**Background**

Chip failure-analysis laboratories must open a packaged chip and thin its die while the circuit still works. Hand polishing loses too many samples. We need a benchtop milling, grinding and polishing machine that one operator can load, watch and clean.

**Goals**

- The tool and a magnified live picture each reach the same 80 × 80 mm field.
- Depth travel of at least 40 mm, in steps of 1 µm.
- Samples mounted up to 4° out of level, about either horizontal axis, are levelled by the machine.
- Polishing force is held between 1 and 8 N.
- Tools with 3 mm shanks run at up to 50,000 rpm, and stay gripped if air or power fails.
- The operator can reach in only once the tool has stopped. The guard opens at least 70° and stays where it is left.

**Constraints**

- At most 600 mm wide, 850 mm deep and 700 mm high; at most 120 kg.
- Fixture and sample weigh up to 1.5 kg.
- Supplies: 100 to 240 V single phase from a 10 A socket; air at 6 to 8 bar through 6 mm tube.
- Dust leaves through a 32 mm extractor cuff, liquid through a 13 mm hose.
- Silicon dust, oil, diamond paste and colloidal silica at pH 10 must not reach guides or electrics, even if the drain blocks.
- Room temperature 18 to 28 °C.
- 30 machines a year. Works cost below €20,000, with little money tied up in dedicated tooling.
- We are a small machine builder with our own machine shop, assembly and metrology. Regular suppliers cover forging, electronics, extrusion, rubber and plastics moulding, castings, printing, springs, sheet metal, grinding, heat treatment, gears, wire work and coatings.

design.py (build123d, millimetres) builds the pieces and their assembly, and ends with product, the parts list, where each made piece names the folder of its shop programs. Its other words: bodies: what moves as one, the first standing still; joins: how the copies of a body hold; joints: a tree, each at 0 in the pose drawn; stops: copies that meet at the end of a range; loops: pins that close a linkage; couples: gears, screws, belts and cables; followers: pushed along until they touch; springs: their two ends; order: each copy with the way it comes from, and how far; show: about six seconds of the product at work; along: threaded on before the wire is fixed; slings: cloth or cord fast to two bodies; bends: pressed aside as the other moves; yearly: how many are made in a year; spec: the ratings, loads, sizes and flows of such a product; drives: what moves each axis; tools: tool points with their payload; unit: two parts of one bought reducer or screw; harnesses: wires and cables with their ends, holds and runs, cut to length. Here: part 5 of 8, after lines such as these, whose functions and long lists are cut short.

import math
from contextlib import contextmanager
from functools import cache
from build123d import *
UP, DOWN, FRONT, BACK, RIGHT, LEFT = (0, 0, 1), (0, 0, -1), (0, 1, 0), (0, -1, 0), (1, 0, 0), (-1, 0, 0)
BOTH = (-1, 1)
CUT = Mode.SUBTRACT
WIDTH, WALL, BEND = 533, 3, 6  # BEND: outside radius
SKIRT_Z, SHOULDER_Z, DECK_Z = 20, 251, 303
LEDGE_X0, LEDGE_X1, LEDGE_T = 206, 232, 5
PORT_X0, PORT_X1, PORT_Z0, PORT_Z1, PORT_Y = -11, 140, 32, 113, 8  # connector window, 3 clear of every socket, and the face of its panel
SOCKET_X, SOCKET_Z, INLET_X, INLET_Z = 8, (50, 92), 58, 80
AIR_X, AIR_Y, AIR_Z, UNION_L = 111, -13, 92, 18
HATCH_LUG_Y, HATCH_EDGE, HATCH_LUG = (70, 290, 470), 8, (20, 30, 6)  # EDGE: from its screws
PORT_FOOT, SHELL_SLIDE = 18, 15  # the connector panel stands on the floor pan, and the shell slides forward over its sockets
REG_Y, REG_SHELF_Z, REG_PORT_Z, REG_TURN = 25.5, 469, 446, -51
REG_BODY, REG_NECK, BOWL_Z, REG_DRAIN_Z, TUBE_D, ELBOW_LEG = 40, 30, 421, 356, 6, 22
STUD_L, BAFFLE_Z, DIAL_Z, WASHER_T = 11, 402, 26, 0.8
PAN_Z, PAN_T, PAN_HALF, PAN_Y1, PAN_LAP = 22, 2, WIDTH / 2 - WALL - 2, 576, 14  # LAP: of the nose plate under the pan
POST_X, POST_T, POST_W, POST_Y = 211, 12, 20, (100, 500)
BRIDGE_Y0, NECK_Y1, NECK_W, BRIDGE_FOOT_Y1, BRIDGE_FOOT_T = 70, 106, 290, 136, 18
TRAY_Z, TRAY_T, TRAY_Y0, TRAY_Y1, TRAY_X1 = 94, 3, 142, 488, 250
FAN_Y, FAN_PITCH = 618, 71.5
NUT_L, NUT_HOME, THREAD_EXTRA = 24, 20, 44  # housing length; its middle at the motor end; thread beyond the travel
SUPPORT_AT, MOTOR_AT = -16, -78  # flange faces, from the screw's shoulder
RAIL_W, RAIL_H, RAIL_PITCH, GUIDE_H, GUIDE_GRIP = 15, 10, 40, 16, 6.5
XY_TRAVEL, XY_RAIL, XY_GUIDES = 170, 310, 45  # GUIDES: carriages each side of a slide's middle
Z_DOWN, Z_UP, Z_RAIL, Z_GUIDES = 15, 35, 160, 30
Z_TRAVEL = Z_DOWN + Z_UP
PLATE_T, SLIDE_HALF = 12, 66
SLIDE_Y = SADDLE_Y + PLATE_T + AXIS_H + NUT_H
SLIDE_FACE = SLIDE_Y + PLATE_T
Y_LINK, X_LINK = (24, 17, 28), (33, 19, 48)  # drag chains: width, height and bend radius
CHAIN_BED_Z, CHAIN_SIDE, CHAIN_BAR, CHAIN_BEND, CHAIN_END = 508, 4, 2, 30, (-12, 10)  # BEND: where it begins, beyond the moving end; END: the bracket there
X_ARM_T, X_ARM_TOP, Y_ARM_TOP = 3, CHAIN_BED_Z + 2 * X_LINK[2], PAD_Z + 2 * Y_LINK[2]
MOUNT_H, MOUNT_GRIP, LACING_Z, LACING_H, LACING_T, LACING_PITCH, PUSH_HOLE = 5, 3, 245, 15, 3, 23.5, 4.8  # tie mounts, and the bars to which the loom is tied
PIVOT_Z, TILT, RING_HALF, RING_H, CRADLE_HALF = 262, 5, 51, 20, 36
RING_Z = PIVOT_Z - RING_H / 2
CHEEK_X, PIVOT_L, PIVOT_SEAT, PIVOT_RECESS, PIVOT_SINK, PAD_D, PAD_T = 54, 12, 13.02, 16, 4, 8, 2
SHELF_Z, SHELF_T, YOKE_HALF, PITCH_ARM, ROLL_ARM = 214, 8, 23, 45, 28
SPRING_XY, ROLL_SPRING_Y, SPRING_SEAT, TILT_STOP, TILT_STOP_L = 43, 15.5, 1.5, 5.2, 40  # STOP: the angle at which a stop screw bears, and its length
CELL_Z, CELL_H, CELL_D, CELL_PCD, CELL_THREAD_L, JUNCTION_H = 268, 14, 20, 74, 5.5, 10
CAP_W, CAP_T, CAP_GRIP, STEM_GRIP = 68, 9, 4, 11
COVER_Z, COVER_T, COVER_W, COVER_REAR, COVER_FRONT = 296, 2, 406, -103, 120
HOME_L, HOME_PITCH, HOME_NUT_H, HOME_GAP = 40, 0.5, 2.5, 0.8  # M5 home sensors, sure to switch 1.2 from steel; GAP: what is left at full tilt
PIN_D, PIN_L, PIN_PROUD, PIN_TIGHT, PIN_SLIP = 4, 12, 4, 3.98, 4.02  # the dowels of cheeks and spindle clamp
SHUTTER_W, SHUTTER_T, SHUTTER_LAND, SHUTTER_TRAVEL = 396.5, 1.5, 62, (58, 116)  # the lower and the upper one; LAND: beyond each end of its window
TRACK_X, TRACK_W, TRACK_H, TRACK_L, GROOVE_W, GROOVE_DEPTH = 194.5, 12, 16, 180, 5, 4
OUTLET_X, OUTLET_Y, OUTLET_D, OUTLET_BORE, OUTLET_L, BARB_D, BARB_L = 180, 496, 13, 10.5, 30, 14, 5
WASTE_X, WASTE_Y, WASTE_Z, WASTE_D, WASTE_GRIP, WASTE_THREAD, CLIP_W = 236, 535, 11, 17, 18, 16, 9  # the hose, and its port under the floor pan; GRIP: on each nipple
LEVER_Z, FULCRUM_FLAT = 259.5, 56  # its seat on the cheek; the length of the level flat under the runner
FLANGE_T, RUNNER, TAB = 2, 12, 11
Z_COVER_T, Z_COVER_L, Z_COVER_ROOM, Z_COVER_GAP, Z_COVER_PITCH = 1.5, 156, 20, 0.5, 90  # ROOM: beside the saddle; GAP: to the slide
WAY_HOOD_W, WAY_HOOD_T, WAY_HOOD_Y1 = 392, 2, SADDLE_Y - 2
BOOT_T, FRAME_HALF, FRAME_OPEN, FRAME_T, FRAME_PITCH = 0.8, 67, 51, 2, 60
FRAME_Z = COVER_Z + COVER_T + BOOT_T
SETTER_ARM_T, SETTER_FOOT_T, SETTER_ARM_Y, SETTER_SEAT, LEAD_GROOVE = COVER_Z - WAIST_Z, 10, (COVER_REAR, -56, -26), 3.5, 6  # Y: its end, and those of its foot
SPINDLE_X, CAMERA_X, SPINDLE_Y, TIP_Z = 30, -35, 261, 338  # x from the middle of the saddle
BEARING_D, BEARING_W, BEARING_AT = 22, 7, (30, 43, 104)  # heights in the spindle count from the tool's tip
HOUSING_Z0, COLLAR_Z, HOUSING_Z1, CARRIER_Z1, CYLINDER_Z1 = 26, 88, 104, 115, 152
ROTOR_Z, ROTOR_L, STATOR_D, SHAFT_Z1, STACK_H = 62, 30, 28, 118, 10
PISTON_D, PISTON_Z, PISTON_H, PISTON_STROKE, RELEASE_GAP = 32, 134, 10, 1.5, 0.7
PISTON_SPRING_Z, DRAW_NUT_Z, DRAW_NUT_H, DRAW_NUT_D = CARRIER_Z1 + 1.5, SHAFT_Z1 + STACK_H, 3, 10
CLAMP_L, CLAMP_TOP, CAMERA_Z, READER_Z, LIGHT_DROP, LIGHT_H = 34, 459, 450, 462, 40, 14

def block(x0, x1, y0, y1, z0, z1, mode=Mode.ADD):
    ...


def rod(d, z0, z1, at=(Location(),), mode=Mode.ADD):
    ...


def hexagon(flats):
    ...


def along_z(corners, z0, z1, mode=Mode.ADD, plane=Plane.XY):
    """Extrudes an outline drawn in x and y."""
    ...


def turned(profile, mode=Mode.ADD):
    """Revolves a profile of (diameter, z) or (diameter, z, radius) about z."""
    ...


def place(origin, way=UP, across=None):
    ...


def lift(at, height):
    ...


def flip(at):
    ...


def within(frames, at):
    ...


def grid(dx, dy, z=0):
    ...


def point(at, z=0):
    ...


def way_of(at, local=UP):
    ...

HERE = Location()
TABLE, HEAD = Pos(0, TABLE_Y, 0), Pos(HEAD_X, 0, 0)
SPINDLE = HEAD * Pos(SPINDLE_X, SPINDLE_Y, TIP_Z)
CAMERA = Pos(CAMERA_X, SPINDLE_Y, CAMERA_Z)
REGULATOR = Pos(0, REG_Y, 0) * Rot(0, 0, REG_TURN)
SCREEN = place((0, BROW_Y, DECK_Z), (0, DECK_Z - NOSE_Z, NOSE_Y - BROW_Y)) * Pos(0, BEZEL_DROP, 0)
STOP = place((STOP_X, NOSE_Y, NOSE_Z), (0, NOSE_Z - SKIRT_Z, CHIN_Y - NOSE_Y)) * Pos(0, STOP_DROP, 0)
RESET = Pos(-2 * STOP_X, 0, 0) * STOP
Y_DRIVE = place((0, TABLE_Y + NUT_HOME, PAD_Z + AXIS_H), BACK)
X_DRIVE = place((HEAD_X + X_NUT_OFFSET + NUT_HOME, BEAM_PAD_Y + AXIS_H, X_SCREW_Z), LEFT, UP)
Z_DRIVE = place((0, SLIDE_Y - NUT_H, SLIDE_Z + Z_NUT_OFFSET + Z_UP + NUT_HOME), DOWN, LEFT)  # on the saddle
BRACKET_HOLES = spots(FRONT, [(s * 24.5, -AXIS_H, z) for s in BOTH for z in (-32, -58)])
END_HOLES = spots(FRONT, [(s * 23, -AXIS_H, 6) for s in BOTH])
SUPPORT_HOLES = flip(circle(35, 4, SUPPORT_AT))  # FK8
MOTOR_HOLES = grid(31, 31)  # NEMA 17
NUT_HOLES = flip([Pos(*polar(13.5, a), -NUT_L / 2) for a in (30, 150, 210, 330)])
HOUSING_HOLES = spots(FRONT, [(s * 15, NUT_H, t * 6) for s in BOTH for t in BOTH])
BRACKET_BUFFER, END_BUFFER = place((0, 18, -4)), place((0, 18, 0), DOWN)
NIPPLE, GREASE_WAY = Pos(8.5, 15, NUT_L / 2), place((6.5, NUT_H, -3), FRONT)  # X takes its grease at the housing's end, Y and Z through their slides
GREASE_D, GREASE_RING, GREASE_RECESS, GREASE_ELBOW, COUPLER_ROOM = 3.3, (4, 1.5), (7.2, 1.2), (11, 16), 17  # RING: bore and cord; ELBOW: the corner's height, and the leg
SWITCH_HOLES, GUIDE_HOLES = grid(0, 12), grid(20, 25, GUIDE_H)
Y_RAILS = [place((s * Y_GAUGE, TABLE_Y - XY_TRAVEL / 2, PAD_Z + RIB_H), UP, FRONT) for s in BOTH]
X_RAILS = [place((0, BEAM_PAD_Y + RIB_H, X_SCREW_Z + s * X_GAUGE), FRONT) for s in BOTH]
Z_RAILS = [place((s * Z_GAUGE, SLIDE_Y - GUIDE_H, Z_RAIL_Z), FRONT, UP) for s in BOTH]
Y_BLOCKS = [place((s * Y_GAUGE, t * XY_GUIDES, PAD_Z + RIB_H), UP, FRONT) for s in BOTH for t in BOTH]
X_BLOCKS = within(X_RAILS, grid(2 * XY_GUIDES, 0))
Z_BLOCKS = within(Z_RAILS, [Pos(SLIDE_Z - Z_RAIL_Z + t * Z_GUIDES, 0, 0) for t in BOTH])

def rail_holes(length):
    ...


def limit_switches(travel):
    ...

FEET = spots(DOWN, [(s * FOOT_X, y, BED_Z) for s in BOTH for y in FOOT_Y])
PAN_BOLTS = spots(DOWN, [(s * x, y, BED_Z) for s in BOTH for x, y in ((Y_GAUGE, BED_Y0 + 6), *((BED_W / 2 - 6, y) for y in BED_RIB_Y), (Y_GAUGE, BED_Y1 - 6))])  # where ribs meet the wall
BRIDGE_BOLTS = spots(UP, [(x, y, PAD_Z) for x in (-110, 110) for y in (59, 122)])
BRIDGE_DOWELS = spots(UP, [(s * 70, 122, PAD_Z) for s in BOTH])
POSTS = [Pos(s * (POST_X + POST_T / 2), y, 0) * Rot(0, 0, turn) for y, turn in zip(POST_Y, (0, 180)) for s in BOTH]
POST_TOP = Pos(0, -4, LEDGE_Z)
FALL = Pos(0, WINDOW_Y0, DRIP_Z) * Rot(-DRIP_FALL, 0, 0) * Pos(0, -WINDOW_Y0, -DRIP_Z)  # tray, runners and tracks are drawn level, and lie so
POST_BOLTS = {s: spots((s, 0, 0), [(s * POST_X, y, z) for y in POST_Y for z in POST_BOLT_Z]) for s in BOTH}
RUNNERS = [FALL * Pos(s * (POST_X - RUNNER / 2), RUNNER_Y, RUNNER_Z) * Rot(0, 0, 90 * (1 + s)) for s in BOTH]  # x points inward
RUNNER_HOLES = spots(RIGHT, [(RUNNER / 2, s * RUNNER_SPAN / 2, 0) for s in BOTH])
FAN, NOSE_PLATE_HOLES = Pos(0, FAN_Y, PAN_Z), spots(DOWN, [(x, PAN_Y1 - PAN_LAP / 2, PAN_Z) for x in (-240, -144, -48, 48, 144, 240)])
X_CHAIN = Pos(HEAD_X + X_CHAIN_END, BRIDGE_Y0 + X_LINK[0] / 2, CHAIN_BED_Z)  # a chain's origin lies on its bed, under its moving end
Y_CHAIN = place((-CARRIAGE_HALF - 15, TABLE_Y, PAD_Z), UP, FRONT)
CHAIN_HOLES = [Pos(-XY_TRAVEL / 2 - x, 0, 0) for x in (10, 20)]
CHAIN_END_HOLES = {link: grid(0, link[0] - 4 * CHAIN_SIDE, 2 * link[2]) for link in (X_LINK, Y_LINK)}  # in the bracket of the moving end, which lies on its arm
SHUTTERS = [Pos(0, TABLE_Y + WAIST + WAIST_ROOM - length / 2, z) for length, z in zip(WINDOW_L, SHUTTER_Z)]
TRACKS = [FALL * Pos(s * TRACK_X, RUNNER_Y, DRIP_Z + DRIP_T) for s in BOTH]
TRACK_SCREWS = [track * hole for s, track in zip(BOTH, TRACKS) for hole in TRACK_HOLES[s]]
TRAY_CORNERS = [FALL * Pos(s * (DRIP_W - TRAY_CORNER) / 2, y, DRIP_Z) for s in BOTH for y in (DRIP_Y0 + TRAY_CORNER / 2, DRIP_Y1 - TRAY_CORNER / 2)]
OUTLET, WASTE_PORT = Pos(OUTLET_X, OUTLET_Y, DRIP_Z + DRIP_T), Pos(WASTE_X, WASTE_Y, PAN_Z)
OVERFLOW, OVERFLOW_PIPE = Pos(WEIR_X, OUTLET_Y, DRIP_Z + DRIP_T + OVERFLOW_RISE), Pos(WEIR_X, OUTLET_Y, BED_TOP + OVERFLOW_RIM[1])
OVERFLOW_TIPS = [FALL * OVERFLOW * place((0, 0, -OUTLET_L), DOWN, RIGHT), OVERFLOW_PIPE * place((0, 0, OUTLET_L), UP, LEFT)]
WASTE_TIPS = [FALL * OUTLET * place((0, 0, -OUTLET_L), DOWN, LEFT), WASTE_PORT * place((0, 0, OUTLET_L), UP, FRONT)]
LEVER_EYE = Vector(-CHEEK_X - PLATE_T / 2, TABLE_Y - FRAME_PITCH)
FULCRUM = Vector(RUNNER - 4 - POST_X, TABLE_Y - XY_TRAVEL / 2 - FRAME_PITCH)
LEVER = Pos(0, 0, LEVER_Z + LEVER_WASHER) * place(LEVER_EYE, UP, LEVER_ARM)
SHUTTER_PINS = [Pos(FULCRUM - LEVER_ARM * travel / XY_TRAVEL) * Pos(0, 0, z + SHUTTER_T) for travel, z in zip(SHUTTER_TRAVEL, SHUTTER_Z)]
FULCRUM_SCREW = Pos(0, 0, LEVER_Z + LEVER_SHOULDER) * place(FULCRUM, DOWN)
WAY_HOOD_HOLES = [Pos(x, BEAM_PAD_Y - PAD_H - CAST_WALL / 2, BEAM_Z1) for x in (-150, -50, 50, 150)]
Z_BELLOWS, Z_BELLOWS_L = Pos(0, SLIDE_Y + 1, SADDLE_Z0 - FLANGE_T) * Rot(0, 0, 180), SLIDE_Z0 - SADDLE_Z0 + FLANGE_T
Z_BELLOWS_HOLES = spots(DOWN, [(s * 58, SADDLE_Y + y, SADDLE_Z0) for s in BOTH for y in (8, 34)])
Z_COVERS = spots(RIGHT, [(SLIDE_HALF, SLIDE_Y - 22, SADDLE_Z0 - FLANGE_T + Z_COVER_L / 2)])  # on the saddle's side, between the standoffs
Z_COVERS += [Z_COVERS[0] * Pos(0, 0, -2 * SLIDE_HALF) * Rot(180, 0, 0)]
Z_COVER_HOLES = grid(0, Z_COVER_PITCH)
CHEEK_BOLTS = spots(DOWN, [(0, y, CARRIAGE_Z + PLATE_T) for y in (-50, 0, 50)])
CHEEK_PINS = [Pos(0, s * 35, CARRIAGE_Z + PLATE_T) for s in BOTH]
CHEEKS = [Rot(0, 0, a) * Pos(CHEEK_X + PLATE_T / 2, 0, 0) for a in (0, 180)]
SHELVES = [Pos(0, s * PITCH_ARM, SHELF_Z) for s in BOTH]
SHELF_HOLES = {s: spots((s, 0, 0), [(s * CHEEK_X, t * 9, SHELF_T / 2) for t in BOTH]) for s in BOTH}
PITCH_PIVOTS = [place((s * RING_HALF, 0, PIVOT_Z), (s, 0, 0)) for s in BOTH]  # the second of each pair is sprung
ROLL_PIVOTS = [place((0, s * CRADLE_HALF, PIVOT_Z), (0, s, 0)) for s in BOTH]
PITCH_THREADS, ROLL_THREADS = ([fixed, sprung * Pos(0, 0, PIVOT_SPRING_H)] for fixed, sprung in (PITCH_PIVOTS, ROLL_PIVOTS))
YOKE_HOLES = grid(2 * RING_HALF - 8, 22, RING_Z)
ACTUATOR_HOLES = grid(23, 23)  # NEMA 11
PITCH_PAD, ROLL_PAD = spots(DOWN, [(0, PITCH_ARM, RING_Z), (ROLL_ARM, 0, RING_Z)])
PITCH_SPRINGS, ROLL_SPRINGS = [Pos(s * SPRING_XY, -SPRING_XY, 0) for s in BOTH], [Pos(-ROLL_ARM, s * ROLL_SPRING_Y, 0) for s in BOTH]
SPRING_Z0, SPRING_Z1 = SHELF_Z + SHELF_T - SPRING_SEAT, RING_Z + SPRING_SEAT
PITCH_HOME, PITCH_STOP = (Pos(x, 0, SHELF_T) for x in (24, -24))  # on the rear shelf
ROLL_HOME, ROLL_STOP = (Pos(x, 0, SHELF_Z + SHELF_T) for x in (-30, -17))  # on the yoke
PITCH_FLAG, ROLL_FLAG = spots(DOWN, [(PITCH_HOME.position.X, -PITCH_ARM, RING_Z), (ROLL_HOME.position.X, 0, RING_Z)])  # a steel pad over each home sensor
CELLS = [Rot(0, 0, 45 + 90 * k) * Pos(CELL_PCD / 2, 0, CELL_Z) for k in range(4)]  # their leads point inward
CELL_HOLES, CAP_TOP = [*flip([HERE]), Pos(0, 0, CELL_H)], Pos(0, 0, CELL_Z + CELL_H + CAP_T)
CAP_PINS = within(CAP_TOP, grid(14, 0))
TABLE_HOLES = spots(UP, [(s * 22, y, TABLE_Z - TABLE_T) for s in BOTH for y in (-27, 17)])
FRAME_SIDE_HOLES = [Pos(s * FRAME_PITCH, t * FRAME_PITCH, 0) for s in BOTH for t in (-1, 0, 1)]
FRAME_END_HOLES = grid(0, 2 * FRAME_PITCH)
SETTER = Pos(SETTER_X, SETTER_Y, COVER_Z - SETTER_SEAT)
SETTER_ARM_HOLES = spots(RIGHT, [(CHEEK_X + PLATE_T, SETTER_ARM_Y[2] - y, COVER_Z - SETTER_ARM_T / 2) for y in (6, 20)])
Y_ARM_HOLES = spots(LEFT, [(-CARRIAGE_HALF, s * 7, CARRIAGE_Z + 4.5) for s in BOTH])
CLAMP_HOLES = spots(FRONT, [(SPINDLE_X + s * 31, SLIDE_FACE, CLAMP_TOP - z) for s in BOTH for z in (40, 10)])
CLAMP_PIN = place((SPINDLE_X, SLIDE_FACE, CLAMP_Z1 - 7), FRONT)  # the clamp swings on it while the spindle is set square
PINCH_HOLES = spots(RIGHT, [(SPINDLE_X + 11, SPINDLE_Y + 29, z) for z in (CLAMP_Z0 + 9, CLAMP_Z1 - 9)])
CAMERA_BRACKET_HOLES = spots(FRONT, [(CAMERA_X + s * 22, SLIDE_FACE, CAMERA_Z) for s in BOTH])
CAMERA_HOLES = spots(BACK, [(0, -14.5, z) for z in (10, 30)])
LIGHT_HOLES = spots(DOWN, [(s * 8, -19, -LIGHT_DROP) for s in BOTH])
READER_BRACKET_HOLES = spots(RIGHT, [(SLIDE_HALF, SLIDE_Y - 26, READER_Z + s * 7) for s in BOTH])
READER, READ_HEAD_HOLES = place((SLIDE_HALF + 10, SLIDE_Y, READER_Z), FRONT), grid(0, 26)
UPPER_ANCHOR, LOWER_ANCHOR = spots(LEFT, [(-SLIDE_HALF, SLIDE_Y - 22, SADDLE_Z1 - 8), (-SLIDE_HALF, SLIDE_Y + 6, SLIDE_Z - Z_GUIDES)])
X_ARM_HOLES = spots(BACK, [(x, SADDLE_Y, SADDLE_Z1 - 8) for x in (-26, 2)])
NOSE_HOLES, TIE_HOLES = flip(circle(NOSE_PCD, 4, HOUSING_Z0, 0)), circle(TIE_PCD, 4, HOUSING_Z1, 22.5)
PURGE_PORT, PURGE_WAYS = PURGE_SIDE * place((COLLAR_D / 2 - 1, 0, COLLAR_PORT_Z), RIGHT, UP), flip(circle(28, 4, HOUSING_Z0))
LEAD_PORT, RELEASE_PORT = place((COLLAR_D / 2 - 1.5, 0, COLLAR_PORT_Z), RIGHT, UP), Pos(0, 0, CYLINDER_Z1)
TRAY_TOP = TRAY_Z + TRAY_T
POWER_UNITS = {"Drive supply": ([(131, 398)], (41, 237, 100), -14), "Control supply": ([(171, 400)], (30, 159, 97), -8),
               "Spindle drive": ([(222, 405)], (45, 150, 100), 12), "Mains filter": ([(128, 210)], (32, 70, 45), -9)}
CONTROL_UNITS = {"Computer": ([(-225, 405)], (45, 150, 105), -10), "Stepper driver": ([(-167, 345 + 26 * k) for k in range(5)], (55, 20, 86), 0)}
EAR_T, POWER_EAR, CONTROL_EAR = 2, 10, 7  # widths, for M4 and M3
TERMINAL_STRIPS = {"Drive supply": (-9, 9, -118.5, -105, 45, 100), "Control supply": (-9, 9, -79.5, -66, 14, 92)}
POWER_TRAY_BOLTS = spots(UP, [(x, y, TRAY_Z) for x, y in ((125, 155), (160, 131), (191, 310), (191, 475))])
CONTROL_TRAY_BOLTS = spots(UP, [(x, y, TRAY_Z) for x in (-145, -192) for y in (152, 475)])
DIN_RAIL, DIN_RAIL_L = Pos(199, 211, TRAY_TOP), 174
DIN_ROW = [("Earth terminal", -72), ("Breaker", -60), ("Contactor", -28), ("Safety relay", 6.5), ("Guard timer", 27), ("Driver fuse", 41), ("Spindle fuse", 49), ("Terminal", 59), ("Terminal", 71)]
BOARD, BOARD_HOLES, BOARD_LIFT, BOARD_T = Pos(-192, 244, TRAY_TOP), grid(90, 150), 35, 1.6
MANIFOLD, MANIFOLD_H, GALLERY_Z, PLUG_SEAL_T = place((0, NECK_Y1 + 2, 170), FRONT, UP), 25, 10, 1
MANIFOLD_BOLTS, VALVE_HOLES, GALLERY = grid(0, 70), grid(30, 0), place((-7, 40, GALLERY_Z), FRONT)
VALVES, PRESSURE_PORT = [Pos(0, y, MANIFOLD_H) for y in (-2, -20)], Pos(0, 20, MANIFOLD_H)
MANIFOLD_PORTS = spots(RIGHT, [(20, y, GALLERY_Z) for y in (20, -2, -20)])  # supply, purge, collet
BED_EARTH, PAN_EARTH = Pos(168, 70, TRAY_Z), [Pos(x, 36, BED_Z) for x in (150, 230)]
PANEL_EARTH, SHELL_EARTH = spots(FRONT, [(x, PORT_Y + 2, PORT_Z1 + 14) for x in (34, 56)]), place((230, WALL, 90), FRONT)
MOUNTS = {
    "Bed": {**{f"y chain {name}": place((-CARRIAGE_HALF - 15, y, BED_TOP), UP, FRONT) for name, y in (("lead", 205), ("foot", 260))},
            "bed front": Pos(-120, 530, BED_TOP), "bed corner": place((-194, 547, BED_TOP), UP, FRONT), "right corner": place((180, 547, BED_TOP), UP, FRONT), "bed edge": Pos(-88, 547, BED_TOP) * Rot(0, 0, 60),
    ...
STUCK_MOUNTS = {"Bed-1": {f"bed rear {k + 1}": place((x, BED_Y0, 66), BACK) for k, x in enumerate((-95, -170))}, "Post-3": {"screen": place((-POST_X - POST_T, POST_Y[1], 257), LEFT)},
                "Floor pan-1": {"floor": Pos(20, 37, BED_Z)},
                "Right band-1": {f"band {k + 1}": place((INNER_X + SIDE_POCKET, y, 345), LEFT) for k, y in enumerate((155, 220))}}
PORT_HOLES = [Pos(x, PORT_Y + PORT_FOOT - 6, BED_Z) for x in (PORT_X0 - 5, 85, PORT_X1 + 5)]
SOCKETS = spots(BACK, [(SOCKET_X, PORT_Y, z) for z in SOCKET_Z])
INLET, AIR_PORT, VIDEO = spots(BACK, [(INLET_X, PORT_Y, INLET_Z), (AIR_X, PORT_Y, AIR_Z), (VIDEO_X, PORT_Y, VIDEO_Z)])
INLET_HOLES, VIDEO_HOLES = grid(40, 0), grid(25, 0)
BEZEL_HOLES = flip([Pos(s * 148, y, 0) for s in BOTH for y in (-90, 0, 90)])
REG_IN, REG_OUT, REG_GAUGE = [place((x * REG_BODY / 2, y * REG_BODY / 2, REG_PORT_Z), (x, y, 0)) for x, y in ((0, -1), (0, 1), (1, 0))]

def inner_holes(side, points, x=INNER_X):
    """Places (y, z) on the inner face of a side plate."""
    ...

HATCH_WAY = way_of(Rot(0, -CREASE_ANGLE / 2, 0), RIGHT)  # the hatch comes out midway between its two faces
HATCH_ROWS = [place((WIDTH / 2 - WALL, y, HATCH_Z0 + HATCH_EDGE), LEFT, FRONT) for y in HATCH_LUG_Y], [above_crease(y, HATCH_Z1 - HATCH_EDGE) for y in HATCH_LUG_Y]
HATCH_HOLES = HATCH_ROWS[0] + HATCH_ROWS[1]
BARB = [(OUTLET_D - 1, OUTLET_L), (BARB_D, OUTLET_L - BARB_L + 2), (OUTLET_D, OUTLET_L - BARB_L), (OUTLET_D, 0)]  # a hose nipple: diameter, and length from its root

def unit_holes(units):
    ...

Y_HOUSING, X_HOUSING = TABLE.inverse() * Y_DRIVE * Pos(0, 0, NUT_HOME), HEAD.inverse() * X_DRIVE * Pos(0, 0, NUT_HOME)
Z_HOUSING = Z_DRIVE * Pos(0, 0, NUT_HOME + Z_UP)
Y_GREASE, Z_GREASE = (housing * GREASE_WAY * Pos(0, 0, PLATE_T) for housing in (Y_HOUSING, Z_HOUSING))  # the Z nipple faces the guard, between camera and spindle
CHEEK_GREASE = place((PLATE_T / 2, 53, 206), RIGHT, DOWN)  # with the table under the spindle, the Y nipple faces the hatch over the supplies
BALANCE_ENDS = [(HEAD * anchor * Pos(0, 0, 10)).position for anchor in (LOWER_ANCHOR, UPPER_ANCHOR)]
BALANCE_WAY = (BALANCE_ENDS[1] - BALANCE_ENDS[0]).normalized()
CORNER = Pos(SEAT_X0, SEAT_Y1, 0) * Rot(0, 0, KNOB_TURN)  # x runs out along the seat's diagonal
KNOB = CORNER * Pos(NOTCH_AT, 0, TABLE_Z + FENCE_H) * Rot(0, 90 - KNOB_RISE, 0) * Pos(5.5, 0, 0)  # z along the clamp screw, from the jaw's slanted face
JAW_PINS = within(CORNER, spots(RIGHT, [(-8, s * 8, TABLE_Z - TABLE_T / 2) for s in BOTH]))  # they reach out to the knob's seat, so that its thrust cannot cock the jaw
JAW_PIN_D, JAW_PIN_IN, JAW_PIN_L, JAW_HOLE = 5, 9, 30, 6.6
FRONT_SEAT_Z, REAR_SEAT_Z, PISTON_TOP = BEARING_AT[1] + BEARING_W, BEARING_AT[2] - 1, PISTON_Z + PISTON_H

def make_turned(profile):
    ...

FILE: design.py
def make_elbow(stem, leg):
    """A push-in elbow: the corner at the origin, the plug-in stem along -z, the tube's mouth along +x."""
    mouth = [place((0, 0, 0), RIGHT)]
    with BuildPart() as elbow:
        turned([(0, -stem), (TUBE_D, -stem), (TUBE_D, -7), (11, -7), (11, 5.5, 4.5), (0, 5.5)])
        rod(9.5, 0, 9, mouth)
        rod(13, 8, leg - 2, mouth)
        rod(11, leg - 2, leg, mouth)
        rod(4, -stem, 2.5, mode=CUT)
        rod(3.5, 0, leg, mouth, CUT)
        rod(TUBE_D, leg - 13, leg, mouth, CUT)
    return elbow.part


def make_tube(points, start, end, straight, d=TUBE_D, bore=TUBE_D - 2):
    """Tube through points, with a straight length in the fitting at each end."""
    first, last = Vector(points[0]) - Vector(start) * straight[0], Vector(points[-1]) + Vector(end) * straight[1]
    with BuildPart() as tube:
        with BuildLine():
            Line(first, points[0])
            Spline(*points, tangents=(start, end))
            Line(points[-1], last)
        with BuildSketch(Plane(first, z_dir=start)):
            Circle(d / 2)
            Circle(bore / 2, mode=CUT)
        sweep()
    return tube.part


INLET_ELBOW = REGULATOR * REG_IN * Pos(0, 0, STUD_L + 7) * Rot(0, 0, -90)
OUTLET_ELBOW = REGULATOR * REG_OUT * Pos(0, 0, STUD_L + 7) * Rot(0, 0, 60)
PANEL_ELBOW = place((AIR_X, AIR_Y, AIR_Z), BACK, LEFT)
INNER_ELBOW = place((AIR_X, PORT_Y + UNION_L + 7, AIR_Z), FRONT, UP)


def make_feed_tube():
    points = [(OUTLET_ELBOW * Pos(ELBOW_LEG, 0, 0)).position, (36, 6, 346), (29, -21, 255), (18, -34, 158), (47, -20, 104), (AIR_X - ELBOW_LEG, AIR_Y, AIR_Z)]
    return make_tube(points, way_of(OUTLET_ELBOW, RIGHT), RIGHT, (13, 13))


def make_drain_tube():
    end = Vector(-0.3, -0.35, -0.9).normalized()
    return make_tube([(0, REG_Y, REG_DRAIN_Z - 26), (-4, REG_Y - 4.5, DECK_Z)], DOWN, end, (16, 8))


def make_waste_hose():
    """Stretched over both barbs and clipped behind them; it passes in front of the electrics"""
    top, foot = WASTE_TIPS
    return make_tube([Vector(point(top, 5)), (196, 522, 160), Vector(point(foot, 5))], way_of(top), DOWN, (WASTE_GRIP + 5,) * 2, WASTE_D, OUTLET_D - 0.2)


def make_overflow_hose():
    """Runs straight down beside the table's motor"""
    top, foot = OVERFLOW_TIPS
    return make_tube([Vector(point(top, 5)), Vector(point(foot, 5))], way_of(top), DOWN, (WASTE_GRIP + 5,) * 2, WASTE_D, OUTLET_D - 0.2)


def make_waste_port():
    """A bulkhead elbow through the floor pan. Its nipple looks out under the right skirt, and takes the 13 mm hose to the laboratory's waste canister"""
    corner = place((0, 0, WASTE_Z - PAN_Z), RIGHT)
    nipple = make_turned([(0, 0), (0, OUTLET_L), *BARB])
    with BuildPart() as port:
        add([nipple, corner * nipple])
        rod(WASTE_THREAD, corner.position.Z - 7, 9)
        along_z(hexagon(20), -3, 0)
        rod(OUTLET_BORE, corner.position.Z - 5.5, OUTLET_L, mode=CUT)
        rod(OUTLET_BORE - 0.3, 0, OUTLET_L, [corner], CUT)
    return port.part


def make_hose_clip():
    """A band, and the housing of its worm."""
    worm = place((WASTE_D / 2 + 4, 0, CLIP_W / 2), BACK)
    with BuildPart() as clip:
        rod(WASTE_D + 1.2, 0, CLIP_W)
        block(WASTE_D / 2 - 2, WASTE_D / 2 + 8, -6, 6, 0, CLIP_W)
        along_z(hexagon(7), 6, 11, plane=Plane(worm))
        rod(WASTE_D - 0.2, 0, CLIP_W, mode=CUT)
    return clip.part


# ---------------------------------------------------------------- where every copy goes, in the order of assembly
PLACES, BODIES, JOINS, ORDER = {}, {"frame": []}, [], []
BENCHES, TIE_MOUNTS = [ORDER], {}


def go(way, travel=60):
    return [travel * v for v in way]


def copies(piece, at=HERE, body="frame"):
    at = at if isinstance(at, list) else [at]
    placed = PLACES.setdefault(piece, [])
    names = [f"{piece}-{len(placed) + k + 1}" for k in range(len(at))]
    placed += at
    BODIES.setdefault(body, []).extend(names)
    return names


def step(names, way=UP, travel=60, **how):
    BENCHES[-1].append({"put": names, **(how or {"from": list(way), "travel": travel})})
    return names


def fit(piece, at=HERE, body="frame", way=UP, travel=60, **how):
    return step(copies(piece, at, body), way, travel, **how)


def screw(piece, at, grip=0, body="frame", *onward):
    """Screws whose heads bear grip above the places at; onward: their further way out, once clear of their holes."""
    out = go(way_of(at[0]), float(piece.rpartition("x")[2]) + 1)
    return fit(piece, lift(at, grip), body, path=[out, *onward])


def join(kind, names, others):
    JOINS.extend([name, other, kind] for name, other in zip(names, others * len(names)))


@contextmanager
def group(name, way=UP, travel=60, **how):
    """What is fitted inside is built on the bench, and then put in as one."""
    BENCHES.append([])
    yield
    steps = BENCHES.pop()
    BENCHES[-1].append({"group": name, "steps": steps})
    step(["@" + name], way, travel, **how)


def fit_mounts(piece, at=HERE, body="frame"):
    """Screws a piece's tie mounts on, one side after the other."""
    sides = {}
    for name, mount in MOUNTS[piece].items():
        sides.setdefault(tuple(way_of(mount)), {})[name] = at * mount
    for way, side in sides.items():
        TIE_MOUNTS.update(zip(side, zip(fit("Tie mount", list(side.values()), body, way, 10), side.values())))
        screw("Sunk screw M3x8", list(side.values()), MOUNT_GRIP, body)


def stick_mounts(copy):
    for name, at in STUCK_MOUNTS[copy].items():
        mount = fit("Adhesive mount", at, way=way_of(at), travel=15)
        join("glue", mount, [copy])
        TIE_MOUNTS[name] = *mount, at


def fit_plug(at, body="frame"):
    """A screw plug, drawn tight on its sealing ring."""
    fit("Plug seal", at, body, way_of(at), 10)
    fit("Gallery plug", lift([at], PLUG_SEAL_T), body, way_of(at), 10)


def fit_guides(rail, length, rails, blocks, on, moves):
    for k, at in enumerate(rails):
        pair = blocks[2 * k:2 * k + 2]
        _, *names = step(copies(rail, at, on) + copies("Guide block", pair, moves), way_of(at))
        middle = (pair[0].position + pair[1].position) / 2
        for hole in within(at, rail_holes(length)):  # the carriages are pushed along to uncover each hole
            covered = any((hole.position - guide.position).length < 25 for guide in pair)
            shift = hole.position - middle if length == Z_RAIL else (at.position - middle) * 2
            if length == Z_RAIL and shift.length > 40:
                shift = shift.normalized() * -8
            fit("Cap screw M3x12", hole * Pos(0, 0, 5.5), on, path=[go(way_of(at), 30)], **({"aside": dict.fromkeys(names, list(shift))} if covered else {}))


def fit_drive(axis, ball_screw, at, travel, housing, on, moves):
    rotor, up, ahead, behind = axis + " screw", way_of(at, FRONT), way_of(at), way_of(at, DOWN)
    end, motor = at * Pos(0, 0, travel + THREAD_EXTRA), at * Pos(0, 0, MOTOR_AT) * Rot(0, 0, 180 * (axis == "z"))
    fit("Limit switch", within(at, limit_switches(travel)), on, up)
    screw("Sunk screw M3x12", within(at, within(limit_switches(travel), SWITCH_HOLES)), 7, on)
    with group(axis + " motor bracket", up):
        fit("Motor bracket", at, on, up)
        step(copies("Fixed support", at, on) + copies("Fixed support sleeve", at, rotor), path=[go(behind, 18), go(up)])
        screw("Cap screw M3x16", within(at, SUPPORT_HOLES), 9, on, go(up))
        fit("Buffer", at * BRACKET_BUFFER, on, ahead, 10)
    screw("Cap screw M4x20", within(at, BRACKET_HOLES), 12, on)
    with group(axis + " ball screw", ahead, 50):
        step(copies(ball_screw, at, rotor) + copies("Ball nut", housing, moves), up)
        fit("Nut housing", housing, moves, ahead, travel + THREAD_EXTRA + 10)
        screw("Cap screw M4x12", within(housing, NUT_HOLES), 5, moves)
        if axis == "x":
            fit("Grease nipple", housing * NIPPLE, moves, ahead, 10)
        else:
            fit_plug(housing * NIPPLE, moves)
    fit("Lock nut", at * Pos(0, 0, -33.5), rotor, behind)
    with group(axis + " end block", ahead, 20):
        fit("End block", end, on, up)
        fit("Buffer", end * END_BUFFER, on, behind, 10)
    screw("Cap screw M4x20", within(end, END_HOLES), 12, on)
    outer, inner = step(copies("End bearing outer", end, on) + copies("End bearing inner", end, rotor), ahead, 15)
    fit("Circlip", end * Pos(0, 0, 6), rotor, way_of(at, LEFT), 10)
    coupling = fit("Coupling", at, rotor, behind)
    _, shaft = step(copies("Axis motor", motor, on) + copies("Axis motor shaft", motor, rotor), behind, 30)
    screw("Cap screw M3x12", within(motor, MOTOR_HOLES), 8, on, go(up))
    join("clamp", [shaft, f"{ball_screw}-{len(PLACES[ball_screw])}"], coupling)
    fit("Grease seal", housing * GREASE_WAY * Pos(0, 0, -GREASE_RECESS[1] / 2), moves, up, 10)


# Bed and Y axis
with group("bed"):
    fit("Bed")
    fit("Floor pan", way=DOWN)
    screw("Cap screw M5x12", PAN_BOLTS, PAN_T)
    fit("Waste port", WASTE_PORT, way=DOWN)
    fit("Waste port nut", lift([WASTE_PORT], PAN_T))
    join("glue", fit("Overflow pipe", OVERFLOW_PIPE, travel=90), ["Bed-1"])
    with group("feet", DOWN):
        fit("Foot", FEET)
        fit("Nut M8", FEET)
fit_mounts("Bed")
stick_mounts("Bed-1")
stick_mounts("Floor pan-1")
fit("Earth screw", [BED_EARTH, *PAN_EARTH])
fit_guides("Long rail", XY_RAIL, Y_RAILS, within(TABLE, Y_BLOCKS), "frame", "carriage")
fit_drive("y", "Long ball screw", Y_DRIVE, XY_TRAVEL, TABLE * Y_HOUSING, "frame", "carriage")
with group("carriage"):
    carriage = fit("Y carriage", TABLE, "carriage")
    join("press", fit("Small dowel", within(TABLE, within(CHEEKS, lift(CHEEK_PINS, PIN_PROUD - PIN_L))), "carriage"), carriage)
    fit_mounts("Y carriage", TABLE, "carriage")
    fit("Cheek", within(TABLE, CHEEKS), "carriage")
    screw("Cap screw M5x16", within(TABLE, within(CHEEKS, CHEEK_BOLTS)), 6, "carriage")
    fit_mounts("Cheek", TABLE * CHEEKS[0], "carriage")
    fit("Y chain arm", TABLE, "carriage", LEFT)
    screw("Cap screw M3x30", within(TABLE, Y_ARM_HOLES), Y_LINK[0], "carriage")
    fit_mounts("Y chain arm", TABLE, "carriage")
screw("Cap screw M3x10", within(TABLE, within(Y_BLOCKS, GUIDE_HOLES)), GUIDE_GRIP, "carriage")
screw("Cap screw M4x16", within(TABLE * Y_HOUSING, HOUSING_HOLES), 7.5, "carriage")
for at in (Pos(Y_GREASE.position) * Rot(0, 0, 52), CHEEKS[0] * CHEEK_GREASE * Pos(0, 0, -PLATE_T) * Rot(180, 0, 0)):
    fit("Grease elbow", TABLE * at, "carriage", way_of(at), 10)
fit("Grease nipple", TABLE * CHEEKS[0] * CHEEK_GREASE, "carriage", RIGHT, 10)


# Tilt stage
def fit_actuator(at, on, moves):
    step(copies("Tilt actuator", at, on) + copies("Tilt actuator rod", at, moves), DOWN)
    screw("Cap screw M2.5x12", within(at, ACTUATOR_HOLES), SHELF_T, on)


def fit_pivots(pivots, threads, housings, on, moves):
    for sprung, (at, thread, housing) in enumerate(zip(within(TABLE, pivots), within(TABLE, threads), housings)):
        bearing = at * Pos(0, 0, PIVOT_L - 5)
        outer, _ = step(copies("Pivot bearing outer", bearing, on) + copies("Pivot bearing inner", bearing, moves), way_of(at), 15)
        if sprung:
            fit("Pivot springs", at * Pos(0, 0, PIVOT_L), moves, way_of(at), 15)
        fit("Pivot screw", thread, moves, way_of(at), 25)
        join("glue", [outer], [housing])


def fit_tilt_stop(at, arm, on):
    """A screw with a lock nut, arm from the axis; its tip catches the tilting piece before the home sensor does."""
    angle = math.radians(TILT_STOP)
    tip = round(PIVOT_Z - RING_H / 2 / math.cos(angle) - (arm + 1.6) * math.tan(angle), 2)
    fit("Tilt stop screw", flip([at * Pos(0, 0, tip - TILT_STOP_L - at.position.Z)]), on, DOWN)
    fit("Nut M4", at, on, UP, 30)


def fit_home_sensor(at, arm, on):
    """It looks up at a steel pad in the tilting piece, arm from the axis, and switches near the end of the tilt."""
    face = RING_Z - round(arm * math.tan(math.radians(TILT)) + HOME_GAP, 1)
    with group(on + " home sensor"):
        fit("Home sensor", at * Pos(0, 0, face - at.position.Z), on)
        fit("Sensor nut", at, on)
    fit("Sensor nut", lift(flip([at]), SHELF_T), on, DOWN)


with group("pitch actuator", UP, 140):
    fit("Shelf", TABLE * SHELVES[1], "carriage")
    fit_actuator(TABLE * SHELVES[1], "carriage", "pitch rod")
with group("rear shelf", UP, 100):
    fit("Shelf", TABLE * SHELVES[0], "carriage")
    fit_tilt_stop(TABLE * SHELVES[0] * PITCH_STOP, PITCH_ARM, "carriage")
    fit_home_sensor(TABLE * SHELVES[0] * PITCH_HOME, PITCH_ARM, "carriage")
for s in BOTH:
    screw("Cap screw M4x20", within(TABLE, within(SHELVES, SHELF_HOLES[s])), PLATE_T, "carriage")
fit("Tilt spring", within(TABLE, lift(PITCH_SPRINGS, SPRING_Z0)), "carriage")
with group("gimbal", UP, 140):
    fit("Yoke", TABLE, "gimbal")
    fit_actuator(TABLE * Pos(ROLL_ARM, 0, SHELF_Z), "gimbal", "roll rod")
    fit_tilt_stop(TABLE * ROLL_STOP, -ROLL_STOP.position.X, "gimbal")
    fit_home_sensor(TABLE * ROLL_HOME, -ROLL_HOME.position.X, "gimbal")
    gimbal = fit("Gimbal ring", TABLE, "gimbal")
    screw("Cap screw M4x30", within(TABLE, YOKE_HOLES), RING_H, "gimbal")
    join("glue", fit("Thrust pad", within(TABLE, [PITCH_PAD, PITCH_FLAG]), "gimbal", DOWN, 10), gimbal)
    fit("Tilt spring", within(TABLE, lift(ROLL_SPRINGS, SPRING_Z0)), "gimbal")
    with group("cradle"):
        cradle = fit("Cradle", TABLE, "table")
        join("glue", fit("Thrust pad", within(TABLE, [ROLL_PAD, ROLL_FLAG]), "table", DOWN, 10), cradle)
        fit("Load cell", within(TABLE, CELLS), "table")
        screw("Cap screw M4x20", within(TABLE, flip(CELLS)), CELL_Z - RING_Z, "table")
        join("glue", fit("Cell junction", TABLE * Pos(0, 0, CELL_Z), "table"), cradle)
        with group("cell cap"):
            cap = fit("Cell cap", TABLE, "table")
            join("press", fit("Small dowel", within(TABLE, lift(CAP_PINS, PIN_PROUD - PIN_L)), "table"), cap)
        screw("Cap screw M4x8", within(TABLE, lift(CELLS, CELL_H)), CAP_GRIP, "table")
    fit_pivots(ROLL_PIVOTS, ROLL_THREADS, gimbal * 2, "gimbal", "table")
fit_pivots(PITCH_PIVOTS, PITCH_THREADS, ["Cheek-2", "Cheek-1"], "carriage", "gimbal")

# Bridge, X and Z axes
join("press", fit("Dowel", lift(BRIDGE_DOWELS, -10)), ["Bed-1"])
with group("bridge", UP, 100):
    fit("Bridge")
    fit_mounts("Bridge")
    with group("manifold", FRONT):
        fit("Air manifold", MANIFOLD)
        fit_plug(MANIFOLD * GALLERY)
        fit("Fitting M5 for 6", MANIFOLD * MANIFOLD_PORTS[0])
        fit("Fitting M5 for 4", within(MANIFOLD, MANIFOLD_PORTS[1:]))
        fit("Pressure switch", MANIFOLD * PRESSURE_PORT, way=FRONT)
        fit("Air valve", within(MANIFOLD, VALVES), way=FRONT)
        screw("Cap screw M3x30", within(MANIFOLD, within(VALVES, VALVE_HOLES)), 25)
    screw("Cap screw M4x35", within(MANIFOLD, MANIFOLD_BOLTS), MANIFOLD_H)
screw("Cap screw M8x30", BRIDGE_BOLTS[::2], BRIDGE_FOOT_T)
screw("Cap screw M8x30", BRIDGE_BOLTS[1::2], BRIDGE_FOOT_T, "frame", go(UP, 145), go(RIGHT, 400))
fit_guides("Long rail", XY_RAIL, X_RAILS, within(HEAD, X_BLOCKS), "frame", "saddle")
fit_drive("x", "Long ball screw", X_DRIVE, XY_TRAVEL, HEAD * X_HOUSING, "frame", "saddle")
fit("Way hood", travel=130)
screw("Button screw M3x6", WAY_HOOD_HOLES, WAY_HOOD_T)
fit("Saddle", HEAD, "saddle", FRONT)
screw("Cap screw M3x10", within(HEAD, within(X_BLOCKS, GUIDE_HOLES)), GUIDE_GRIP, "saddle", go(FRONT))
screw("Cap screw M4x16", within(HEAD * X_HOUSING, HOUSING_HOLES), 7.5, "saddle", go(FRONT))
fit_guides("Short rail", Z_RAIL, within(HEAD, Z_RAILS), within(HEAD, Z_BLOCKS), "saddle", "head")
fit_drive("z", "Short ball screw", HEAD * Z_DRIVE, Z_TRAVEL, HEAD * Z_HOUSING, "saddle", "head")
slide = fit("Z slide", HEAD, "head", FRONT)
screw("Cap screw M3x10", within(HEAD, within(Z_BLOCKS, GUIDE_HOLES)), GUIDE_GRIP, "head")
screw("Cap screw M4x16", within(HEAD * Z_HOUSING, HOUSING_HOLES), 7.5, "head")
fit("Grease nipple", HEAD * Z_GREASE, "head", FRONT, 10)
join("glue", fit("Z bellows", HEAD * Z_BELLOWS, "saddle", DOWN), slide)
screw("Button screw M4x8", within(HEAD, Z_BELLOWS_HOLES), FLANGE_T, "saddle")
join("glue", fit("Glass scale", HEAD * place((SLIDE_HALF, SLIDE_Y + PLATE_T / 2, READER_Z - 10), RIGHT), "head", RIGHT), slide)
fit("Read head bracket", HEAD, "saddle", RIGHT)
screw("Cap screw M4x20", within(HEAD, READER_BRACKET_HOLES), 11.5, "saddle")
fit("Read head", HEAD * READER, "saddle", FRONT)
screw("Sunk screw M3x20", within(HEAD * READER, READ_HEAD_HOLES), PLATE_T, "saddle")
fit("Spring anchor", HEAD * UPPER_ANCHOR, "saddle", LEFT)
fit("Spring anchor", HEAD * LOWER_ANCHOR, "head", LEFT)
fit("Balance spring", place(BALANCE_ENDS[0] + BALANCE_WAY * 2, tuple(BALANCE_WAY)), "saddle", LEFT)
fit_mounts("Saddle", HEAD, "saddle")
with group("chain arm"):
    fit("X chain arm", HEAD, "saddle")
    fit_mounts("X chain arm", HEAD, "saddle")
screw("Button screw M4x10", within(HEAD, X_ARM_HOLES), X_ARM_T, "saddle")
for piece, at, way, link, slide_body in (("Head chain", X_CHAIN, BACK, X_LINK, "saddle"), ("Cable chain", Y_CHAIN, LEFT, Y_LINK, "carriage")):
    step(copies(piece, at) + copies(piece + " end", at, slide_body), way)
    screw("Sunk screw M3x8", within(at, CHAIN_HOLES), CHAIN_BAR)
    screw("Sunk screw M3x8", within(at, CHAIN_END_HOLES[link]), CHAIN_BAR, slide_body)


# Spindle and camera
def fit_spindle_bearing(z):
    return step(copies("Spindle bearing outer", SPINDLE * Pos(0, 0, z), "head") + copies("Spindle bearing inner", SPINDLE * Pos(0, 0, z), "spindle"), UP, 100)


join("press", fit("Small dowel", HEAD * CLAMP_PIN * Pos(0, 0, PIN_PROUD - PIN_L), "head", FRONT), slide)
clamp = fit("Spindle clamp", HEAD, "head", FRONT)
screw("Cap screw M5x20", within(HEAD, CLAMP_HOLES), 10, "head")

with group("spindle", UP, 130):
    housing = fit("Spindle housing", SPINDLE, "head")
    stator, _ = step(copies("Spindle stator", SPINDLE, "head") + copies("Spindle winding", SPINDLE, "head"))
    join("glue", [stator], housing)
    fit("Spindle socket", SPINDLE * LEAD_PORT, "head", way_of(LEAD_PORT), 10)
    with group("spindle shaft", DOWN, 100):
        fit("Spindle shaft", SPINDLE, "spindle")
        fit_spindle_bearing(BEARING_AT[0])
        fit("Inner spacer", SPINDLE, "spindle", UP, 100)
        fit("Outer spacer", SPINDLE, "head", UP, 100)
        fit_spindle_bearing(BEARING_AT[1])
    fit("Spindle nose", SPINDLE, "head", DOWN)
    screw("Sunk screw M3x12", within(SPINDLE, NOSE_HOLES), 6, "head")
    fit("Rotor sleeve", SPINDLE * Pos(0, 0, FRONT_SEAT_Z), "spindle", UP, 80)
    fit("Spindle rotor", SPINDLE, "spindle")
    fit("Rotor sleeve", SPINDLE * Pos(0, 0, ROTOR_Z + ROTOR_L), "spindle")
    fit("Bearing carrier", SPINDLE, "head")
    fit("Wave washer", SPINDLE * Pos(0, 0, BEARING_AT[2] - 1), "head")
    fit_spindle_bearing(BEARING_AT[2])
    fit("Spindle nut", SPINDLE * Pos(0, 0, BEARING_AT[2] + BEARING_W), "spindle")
    fit("Collet", SPINDLE, "drawbar", DOWN)
    fit("Disc springs", SPINDLE * Pos(0, 0, SHAFT_Z1), "spindle")
    with group("drawbar", UP, 100):
        fit("Drawbar", SPINDLE, "drawbar")
        fit("Drawbar nut", SPINDLE * Pos(0, 0, DRAW_NUT_Z), "drawbar")
    fit("Piston stop", SPINDLE, "head")
    fit("Piston spring", SPINDLE * Pos(0, 0, PISTON_SPRING_Z), "head")
    fit("Release piston", SPINDLE, "piston")
    fit("Piston seal", SPINDLE * Pos(0, 0, PISTON_Z + PISTON_H / 2), "piston")
    fit("Release cylinder", SPINDLE, "head")
    screw("Cap screw M3x55", within(SPINDLE, TIE_HOLES), CYLINDER_Z1 - HOUSING_Z1, "head")
    fit("Fitting M5 for 4", SPINDLE * RELEASE_PORT, "head")
    fit("Purge elbow", SPINDLE * PURGE_PORT, "head", way_of(PURGE_PORT), 10)
screw("Cap screw M5x20", within(HEAD, PINCH_HOLES), 0, "head")
join("clamp", housing, clamp)
fit("Diamond tool", SPINDLE, "tool", DOWN, 25)
with group("camera", FRONT):
    fit("Camera bracket", HEAD, "head")
    fit_mounts("Camera bracket", HEAD, "head")
    fit("Camera", HEAD * CAMERA, "head", FRONT)
    screw("Cap screw M3x12", within(HEAD * CAMERA, CAMERA_HOLES), 8.5, "head")
    fit("Ring light", HEAD * CAMERA, "head", DOWN)
    screw("Cap screw M3x20", within(HEAD * CAMERA, LIGHT_HOLES), LIGHT_H, "head")
screw("Cap screw M4x25", within(HEAD, CAMERA_BRACKET_HOLES), SPINDLE_Y - 14.5 - SLIDE_FACE, "head")


# Electrics
def fit_units(units, screws):
    for piece, (points, _, _) in units.items():
        at = [Pos(x, y, TRAY_TOP) for x, y in points]
        step(copies(piece, at) + (copies(piece + " terminals", at) if piece in TERMINAL_STRIPS else []))
    screw(screws, unit_holes(units), EAR_T)


with group("power tray"):
    fit("Power tray")
    fit_units(POWER_UNITS, "Button screw M4x6")
    rail = fit("DIN rail", DIN_RAIL)
    screw("Button screw M4x8", within(DIN_RAIL, grid(0, DIN_RAIL_L - 12)), 1)
    for piece, y in DIN_ROW:
        join("snap", fit(piece, DIN_RAIL * Pos(0, y, 0)), rail)
with group("control tray"):
    fit("Control tray")
    fit_units(CONTROL_UNITS, "Button screw M3x6")
    fit("Standoff", within(BOARD, BOARD_HOLES))
    fit("Motion board", BOARD * Pos(0, 0, BOARD_LIFT))
    screw("Button screw M3x6", within(BOARD, BOARD_HOLES), BOARD_LIFT + BOARD_T)
screw("Cap screw M5x12", POWER_TRAY_BOLTS, TRAY_T, "frame", go(UP, 140), go(RIGHT, 200))
screw("Cap screw M5x12", CONTROL_TRAY_BOLTS, TRAY_T, "frame", go(UP, 140), go(LEFT, 200))
with group("connector panel", BACK):
    fit("Connector panel")
    for at in SOCKETS:
        socket, shell = step(copies("Data socket", at) + copies("Data socket shell", at), BACK)
        join("press", [shell], [socket])
    fit("Socket nut", lift(flip(SOCKETS), 2), way=FRONT)
    fit("Mains inlet", INLET, way=BACK)
    screw("Sunk screw M3x8", within(INLET, INLET_HOLES), 3)
    fit("Video socket", VIDEO, way=BACK)
    screw("Button screw M3x6", within(VIDEO, VIDEO_HOLES), 1)
    union = fit("Bulkhead union", AIR_PORT, way=BACK)
    fit("Union nut", lift(flip([AIR_PORT]), 2), way=FRONT)
    join("press", fit("Plug-in elbow", INNER_ELBOW, way=FRONT), union)
    fit("Earth screw", PANEL_EARTH, way=FRONT)
    join("glue", fit("Warning plate", place((INLET_X, PORT_Y, PORT_Z0 + 9), BACK), way=BACK), ["Connector panel-1"])
screw("Button screw M4x6", PORT_HOLES, 2)

# Way covers and table
fit("Post", POSTS)
stick_mounts("Post-3")
for s, side in zip(BOTH, ("Left", "Right")):
    screw("Cap screw M6x20", POST_BOLTS[s], POST_T)
    with group(side.lower() + " bar", path=[go(UP, 60), go((s, 0, 0), 100)]):
        bar = Pos(s * (POST_X - LACING_T / 2), 0, LACING_Z)
        strip = fit("Lacing bar", bar)
        for name, at in MOUNTS[side + " bar"].items():
            mount = fit("Push-in mount", bar * at, way=way_of(at), travel=10)
            join("snap", mount, strip)
            TIE_MOUNTS[name] = *mount, bar * at
    screw("Button screw M4x10", inner_holes(s, [(y, LACING_Z) for y in POST_Y], POST_X), LACING_T)
    fit("Runner", RUNNERS[s > 0], path=[go(UP, 45), go((s, 0, 0), 100)])
    screw("Cap screw M4x20", within(RUNNERS[s > 0], RUNNER_HOLES))
for at in within(HEAD, Z_COVERS):
    fit("Cover standoff", within(at, Z_COVER_HOLES), "saddle", way_of(at), 10)
    fit("Z way cover", at, "saddle", way_of(at), 30)
    screw("Button screw M3x6", within(at, Z_COVER_HOLES), Z_COVER_ROOM + Z_COVER_T, "saddle")
with group("way cover", path=[go(FRONT, (XY_TRAVEL - SHUTTER_TRAVEL[1]) / 2), go(UP, 24), go(FRONT, 400)]):
    tray = fit("Drip tray", FALL)
    join("weld", fit("Tray corner", TRAY_CORNERS, way=way_of(FALL)) + fit("Tray outlet", within(FALL, [OUTLET, OVERFLOW]), way=way_of(FALL, DOWN)), tray)
    join("glue", fit("Tray curb"), tray)
    with group("shutters"):
        for name, edge, at, pin in zip(("Lower shutter", "Upper shutter"), ("Shutter curb", "Upper curb"), SHUTTERS, SHUTTER_PINS):
            with group(name.lower()):
                plate = fit(name, at, name.lower())
                join("press", fit(name + " pin", pin, name.lower()), plate)
                join("glue", fit(edge, at * Pos(0, 0, SHUTTER_T), name.lower()), plate)
        for s, name, at in zip(BOTH, ("Left shutter track", "Shutter track"), TRACKS):
            fit(name, at, way=(s, 0, 0))
screw("Sunk screw M3x25", TRACK_SCREWS, TRACK_H)  # set in sealant
hose = fit("Waste hose", in_place="threaded")
join("press", ["Tray outlet-1", "Waste port-1"], hose)
join("clamp", fit("Hose clip", lift(WASTE_TIPS, -BARB_L - 1 - CLIP_W), along=hose[0]), hose)
overflow = fit("Overflow hose", in_place="threaded")
join("press", ["Tray outlet-2", "Overflow pipe-1"], overflow)
join("clamp", fit("Hose clip", lift(OVERFLOW_TIPS, -BARB_L - 1 - CLIP_W), along=overflow[0]), overflow)
fit("Lever washer", Pos(LEVER_EYE) * Pos(0, 0, LEVER_Z), "carriage", BACK, 20)
fit("Shutter lever", LEVER, "shutter lever", path=[go(way_of(LEVER, RIGHT), 15), go(DOWN, 5), go(BACK, 60)])
fit("Lever screw", Pos(LEVER_EYE) * Pos(0, 0, LEVER_Z), "carriage", path=[go(UP, 14), go(BACK, 20)])
with group("fulcrum", path=[go(DOWN, 13), go(RIGHT, 40)]):
    fit("Lever screw", FULCRUM_SCREW)
    fit("Lever washer", Pos(FULCRUM) * Pos(0, 0, LEVER_Z))
with group("tool setter"):
    arm = fit("Setter arm", TABLE, "carriage")
    join("glue", fit("Arm wiper", TABLE, "carriage", DOWN), arm)
    step(copies("Tool setter", TABLE * SETTER, "carriage") + copies("Setter contact", TABLE * SETTER, "setter contact"))
    screw("Sunk screw M3x8", flip([TABLE * SETTER]), SETTER_ARM_T - SETTER_SEAT, "carriage")
screw("Cap screw M3x20", within(TABLE, SETTER_ARM_HOLES), SETTER_FOOT_T, "carriage")
with group("table cover", path=[go(UP, 36), go(FRONT, 250)]):
    cover = fit("Table cover", TABLE, "carriage")
    join("glue", fit("Cover skirt", TABLE, "carriage", DOWN), cover)
join("press", ["Tool setter-1"], fit("Setter seal", TABLE * SETTER * Pos(0, 0, SETTER_SEAT + COVER_T), "carriage", travel=36))
fit("Boot", TABLE * Pos(0, 0, FRAME_Z), "carriage")
fit("Boot frame", TABLE * Pos(0, 0, FRAME_Z), "carriage")
screw("Sunk screw M3x10", within(TABLE, FRAME_SIDE_HOLES + FRAME_END_HOLES), FRAME_Z + FRAME_T, "carriage")
fit("Table stem", TABLE, "table")
screw("Cap screw M6x20", [TABLE * CAP_TOP], STEM_GRIP, "table")
with group("table"):
    table = fit("Table", TABLE, "table")
    join("press", fit("Jaw pin", within(TABLE, lift(JAW_PINS, -JAW_PIN_IN)), "table", way_of(CORNER, RIGHT), 20), table)
    fit("Table jaw", TABLE, "jaw", way_of(CORNER, RIGHT), 20)
screw("Cap screw M4x10", within(TABLE, TABLE_HOLES), 3.5, "table")
step(copies("Clamp knob", TABLE * KNOB, "clamp knob") + copies("Clamp knob cap", TABLE * KNOB, "clamp knob"), way_of(KNOB), 30)

# Base shell; its seams are TIG welded and ground flush
with group("base shell", path=[go(BACK, SHELL_SLIDE), go(UP, 620)]):
    wrap = fit("Base wrap")
    join("weld", fit("Left ledge", way=DOWN) + fit("Right ledge", way=DOWN) + fit("Connector frame", way=FRONT), wrap)
    join("weld", fit("Left base side", way=LEFT) + fit("Right base side", way=RIGHT), wrap)
    join("weld", fit("Shell lug", HATCH_HOLES, way=LEFT, travel=20), ["Right base side-1"])
    join("weld", fit("Shell lug", SHELL_EARTH, way=FRONT, travel=20), wrap)
    fit("Earth screw", lift([SHELL_EARTH], HATCH_LUG[2]), way=FRONT)
    fit("Screen gasket", SCREEN, way=way_of(SCREEN))
    step(copies("Touch screen", SCREEN) + copies("Touch screen glass", SCREEN), way_of(SCREEN))
    fit("Screen bezel", SCREEN, way=way_of(SCREEN))
    screw("Cap screw M3x8", within(SCREEN, BEZEL_HOLES), WALL)
    fit("Stop shroud", STOP, way=way_of(STOP))
    step(copies("Stop switch", STOP) + copies("Stop button", STOP, "stop button"), way_of(STOP), 90)
    fit("Stop contacts", STOP, way=way_of(STOP, DOWN))
    step(copies("Reset switch", RESET) + copies("Reset button", RESET, "reset button"), way_of(RESET))
    fit("Socket nut", lift(flip([RESET]), WALL), way=way_of(RESET, DOWN))
    join("glue", fit("Rating plate", place((-55.5, 0, 48.5), BACK), way=BACK), wrap)
screw("Sunk screw M5x16", within(POSTS, [POST_TOP]), LEDGE_T)
with group("nose plate", DOWN, 35):
    fit("Nose plate")
    fit("Fan", FAN)
    screw("Cap screw M4x30", within(FAN, grid(FAN_PITCH, FAN_PITCH)), 25)
screw("Button screw M4x6", NOSE_PLATE_HOLES, PAN_T)
fit("Service hatch", way=HATCH_WAY)
for row in HATCH_ROWS:
    screw("Sunk screw M4x10", flip(row), WALL)
fit("Deck", travel=340)
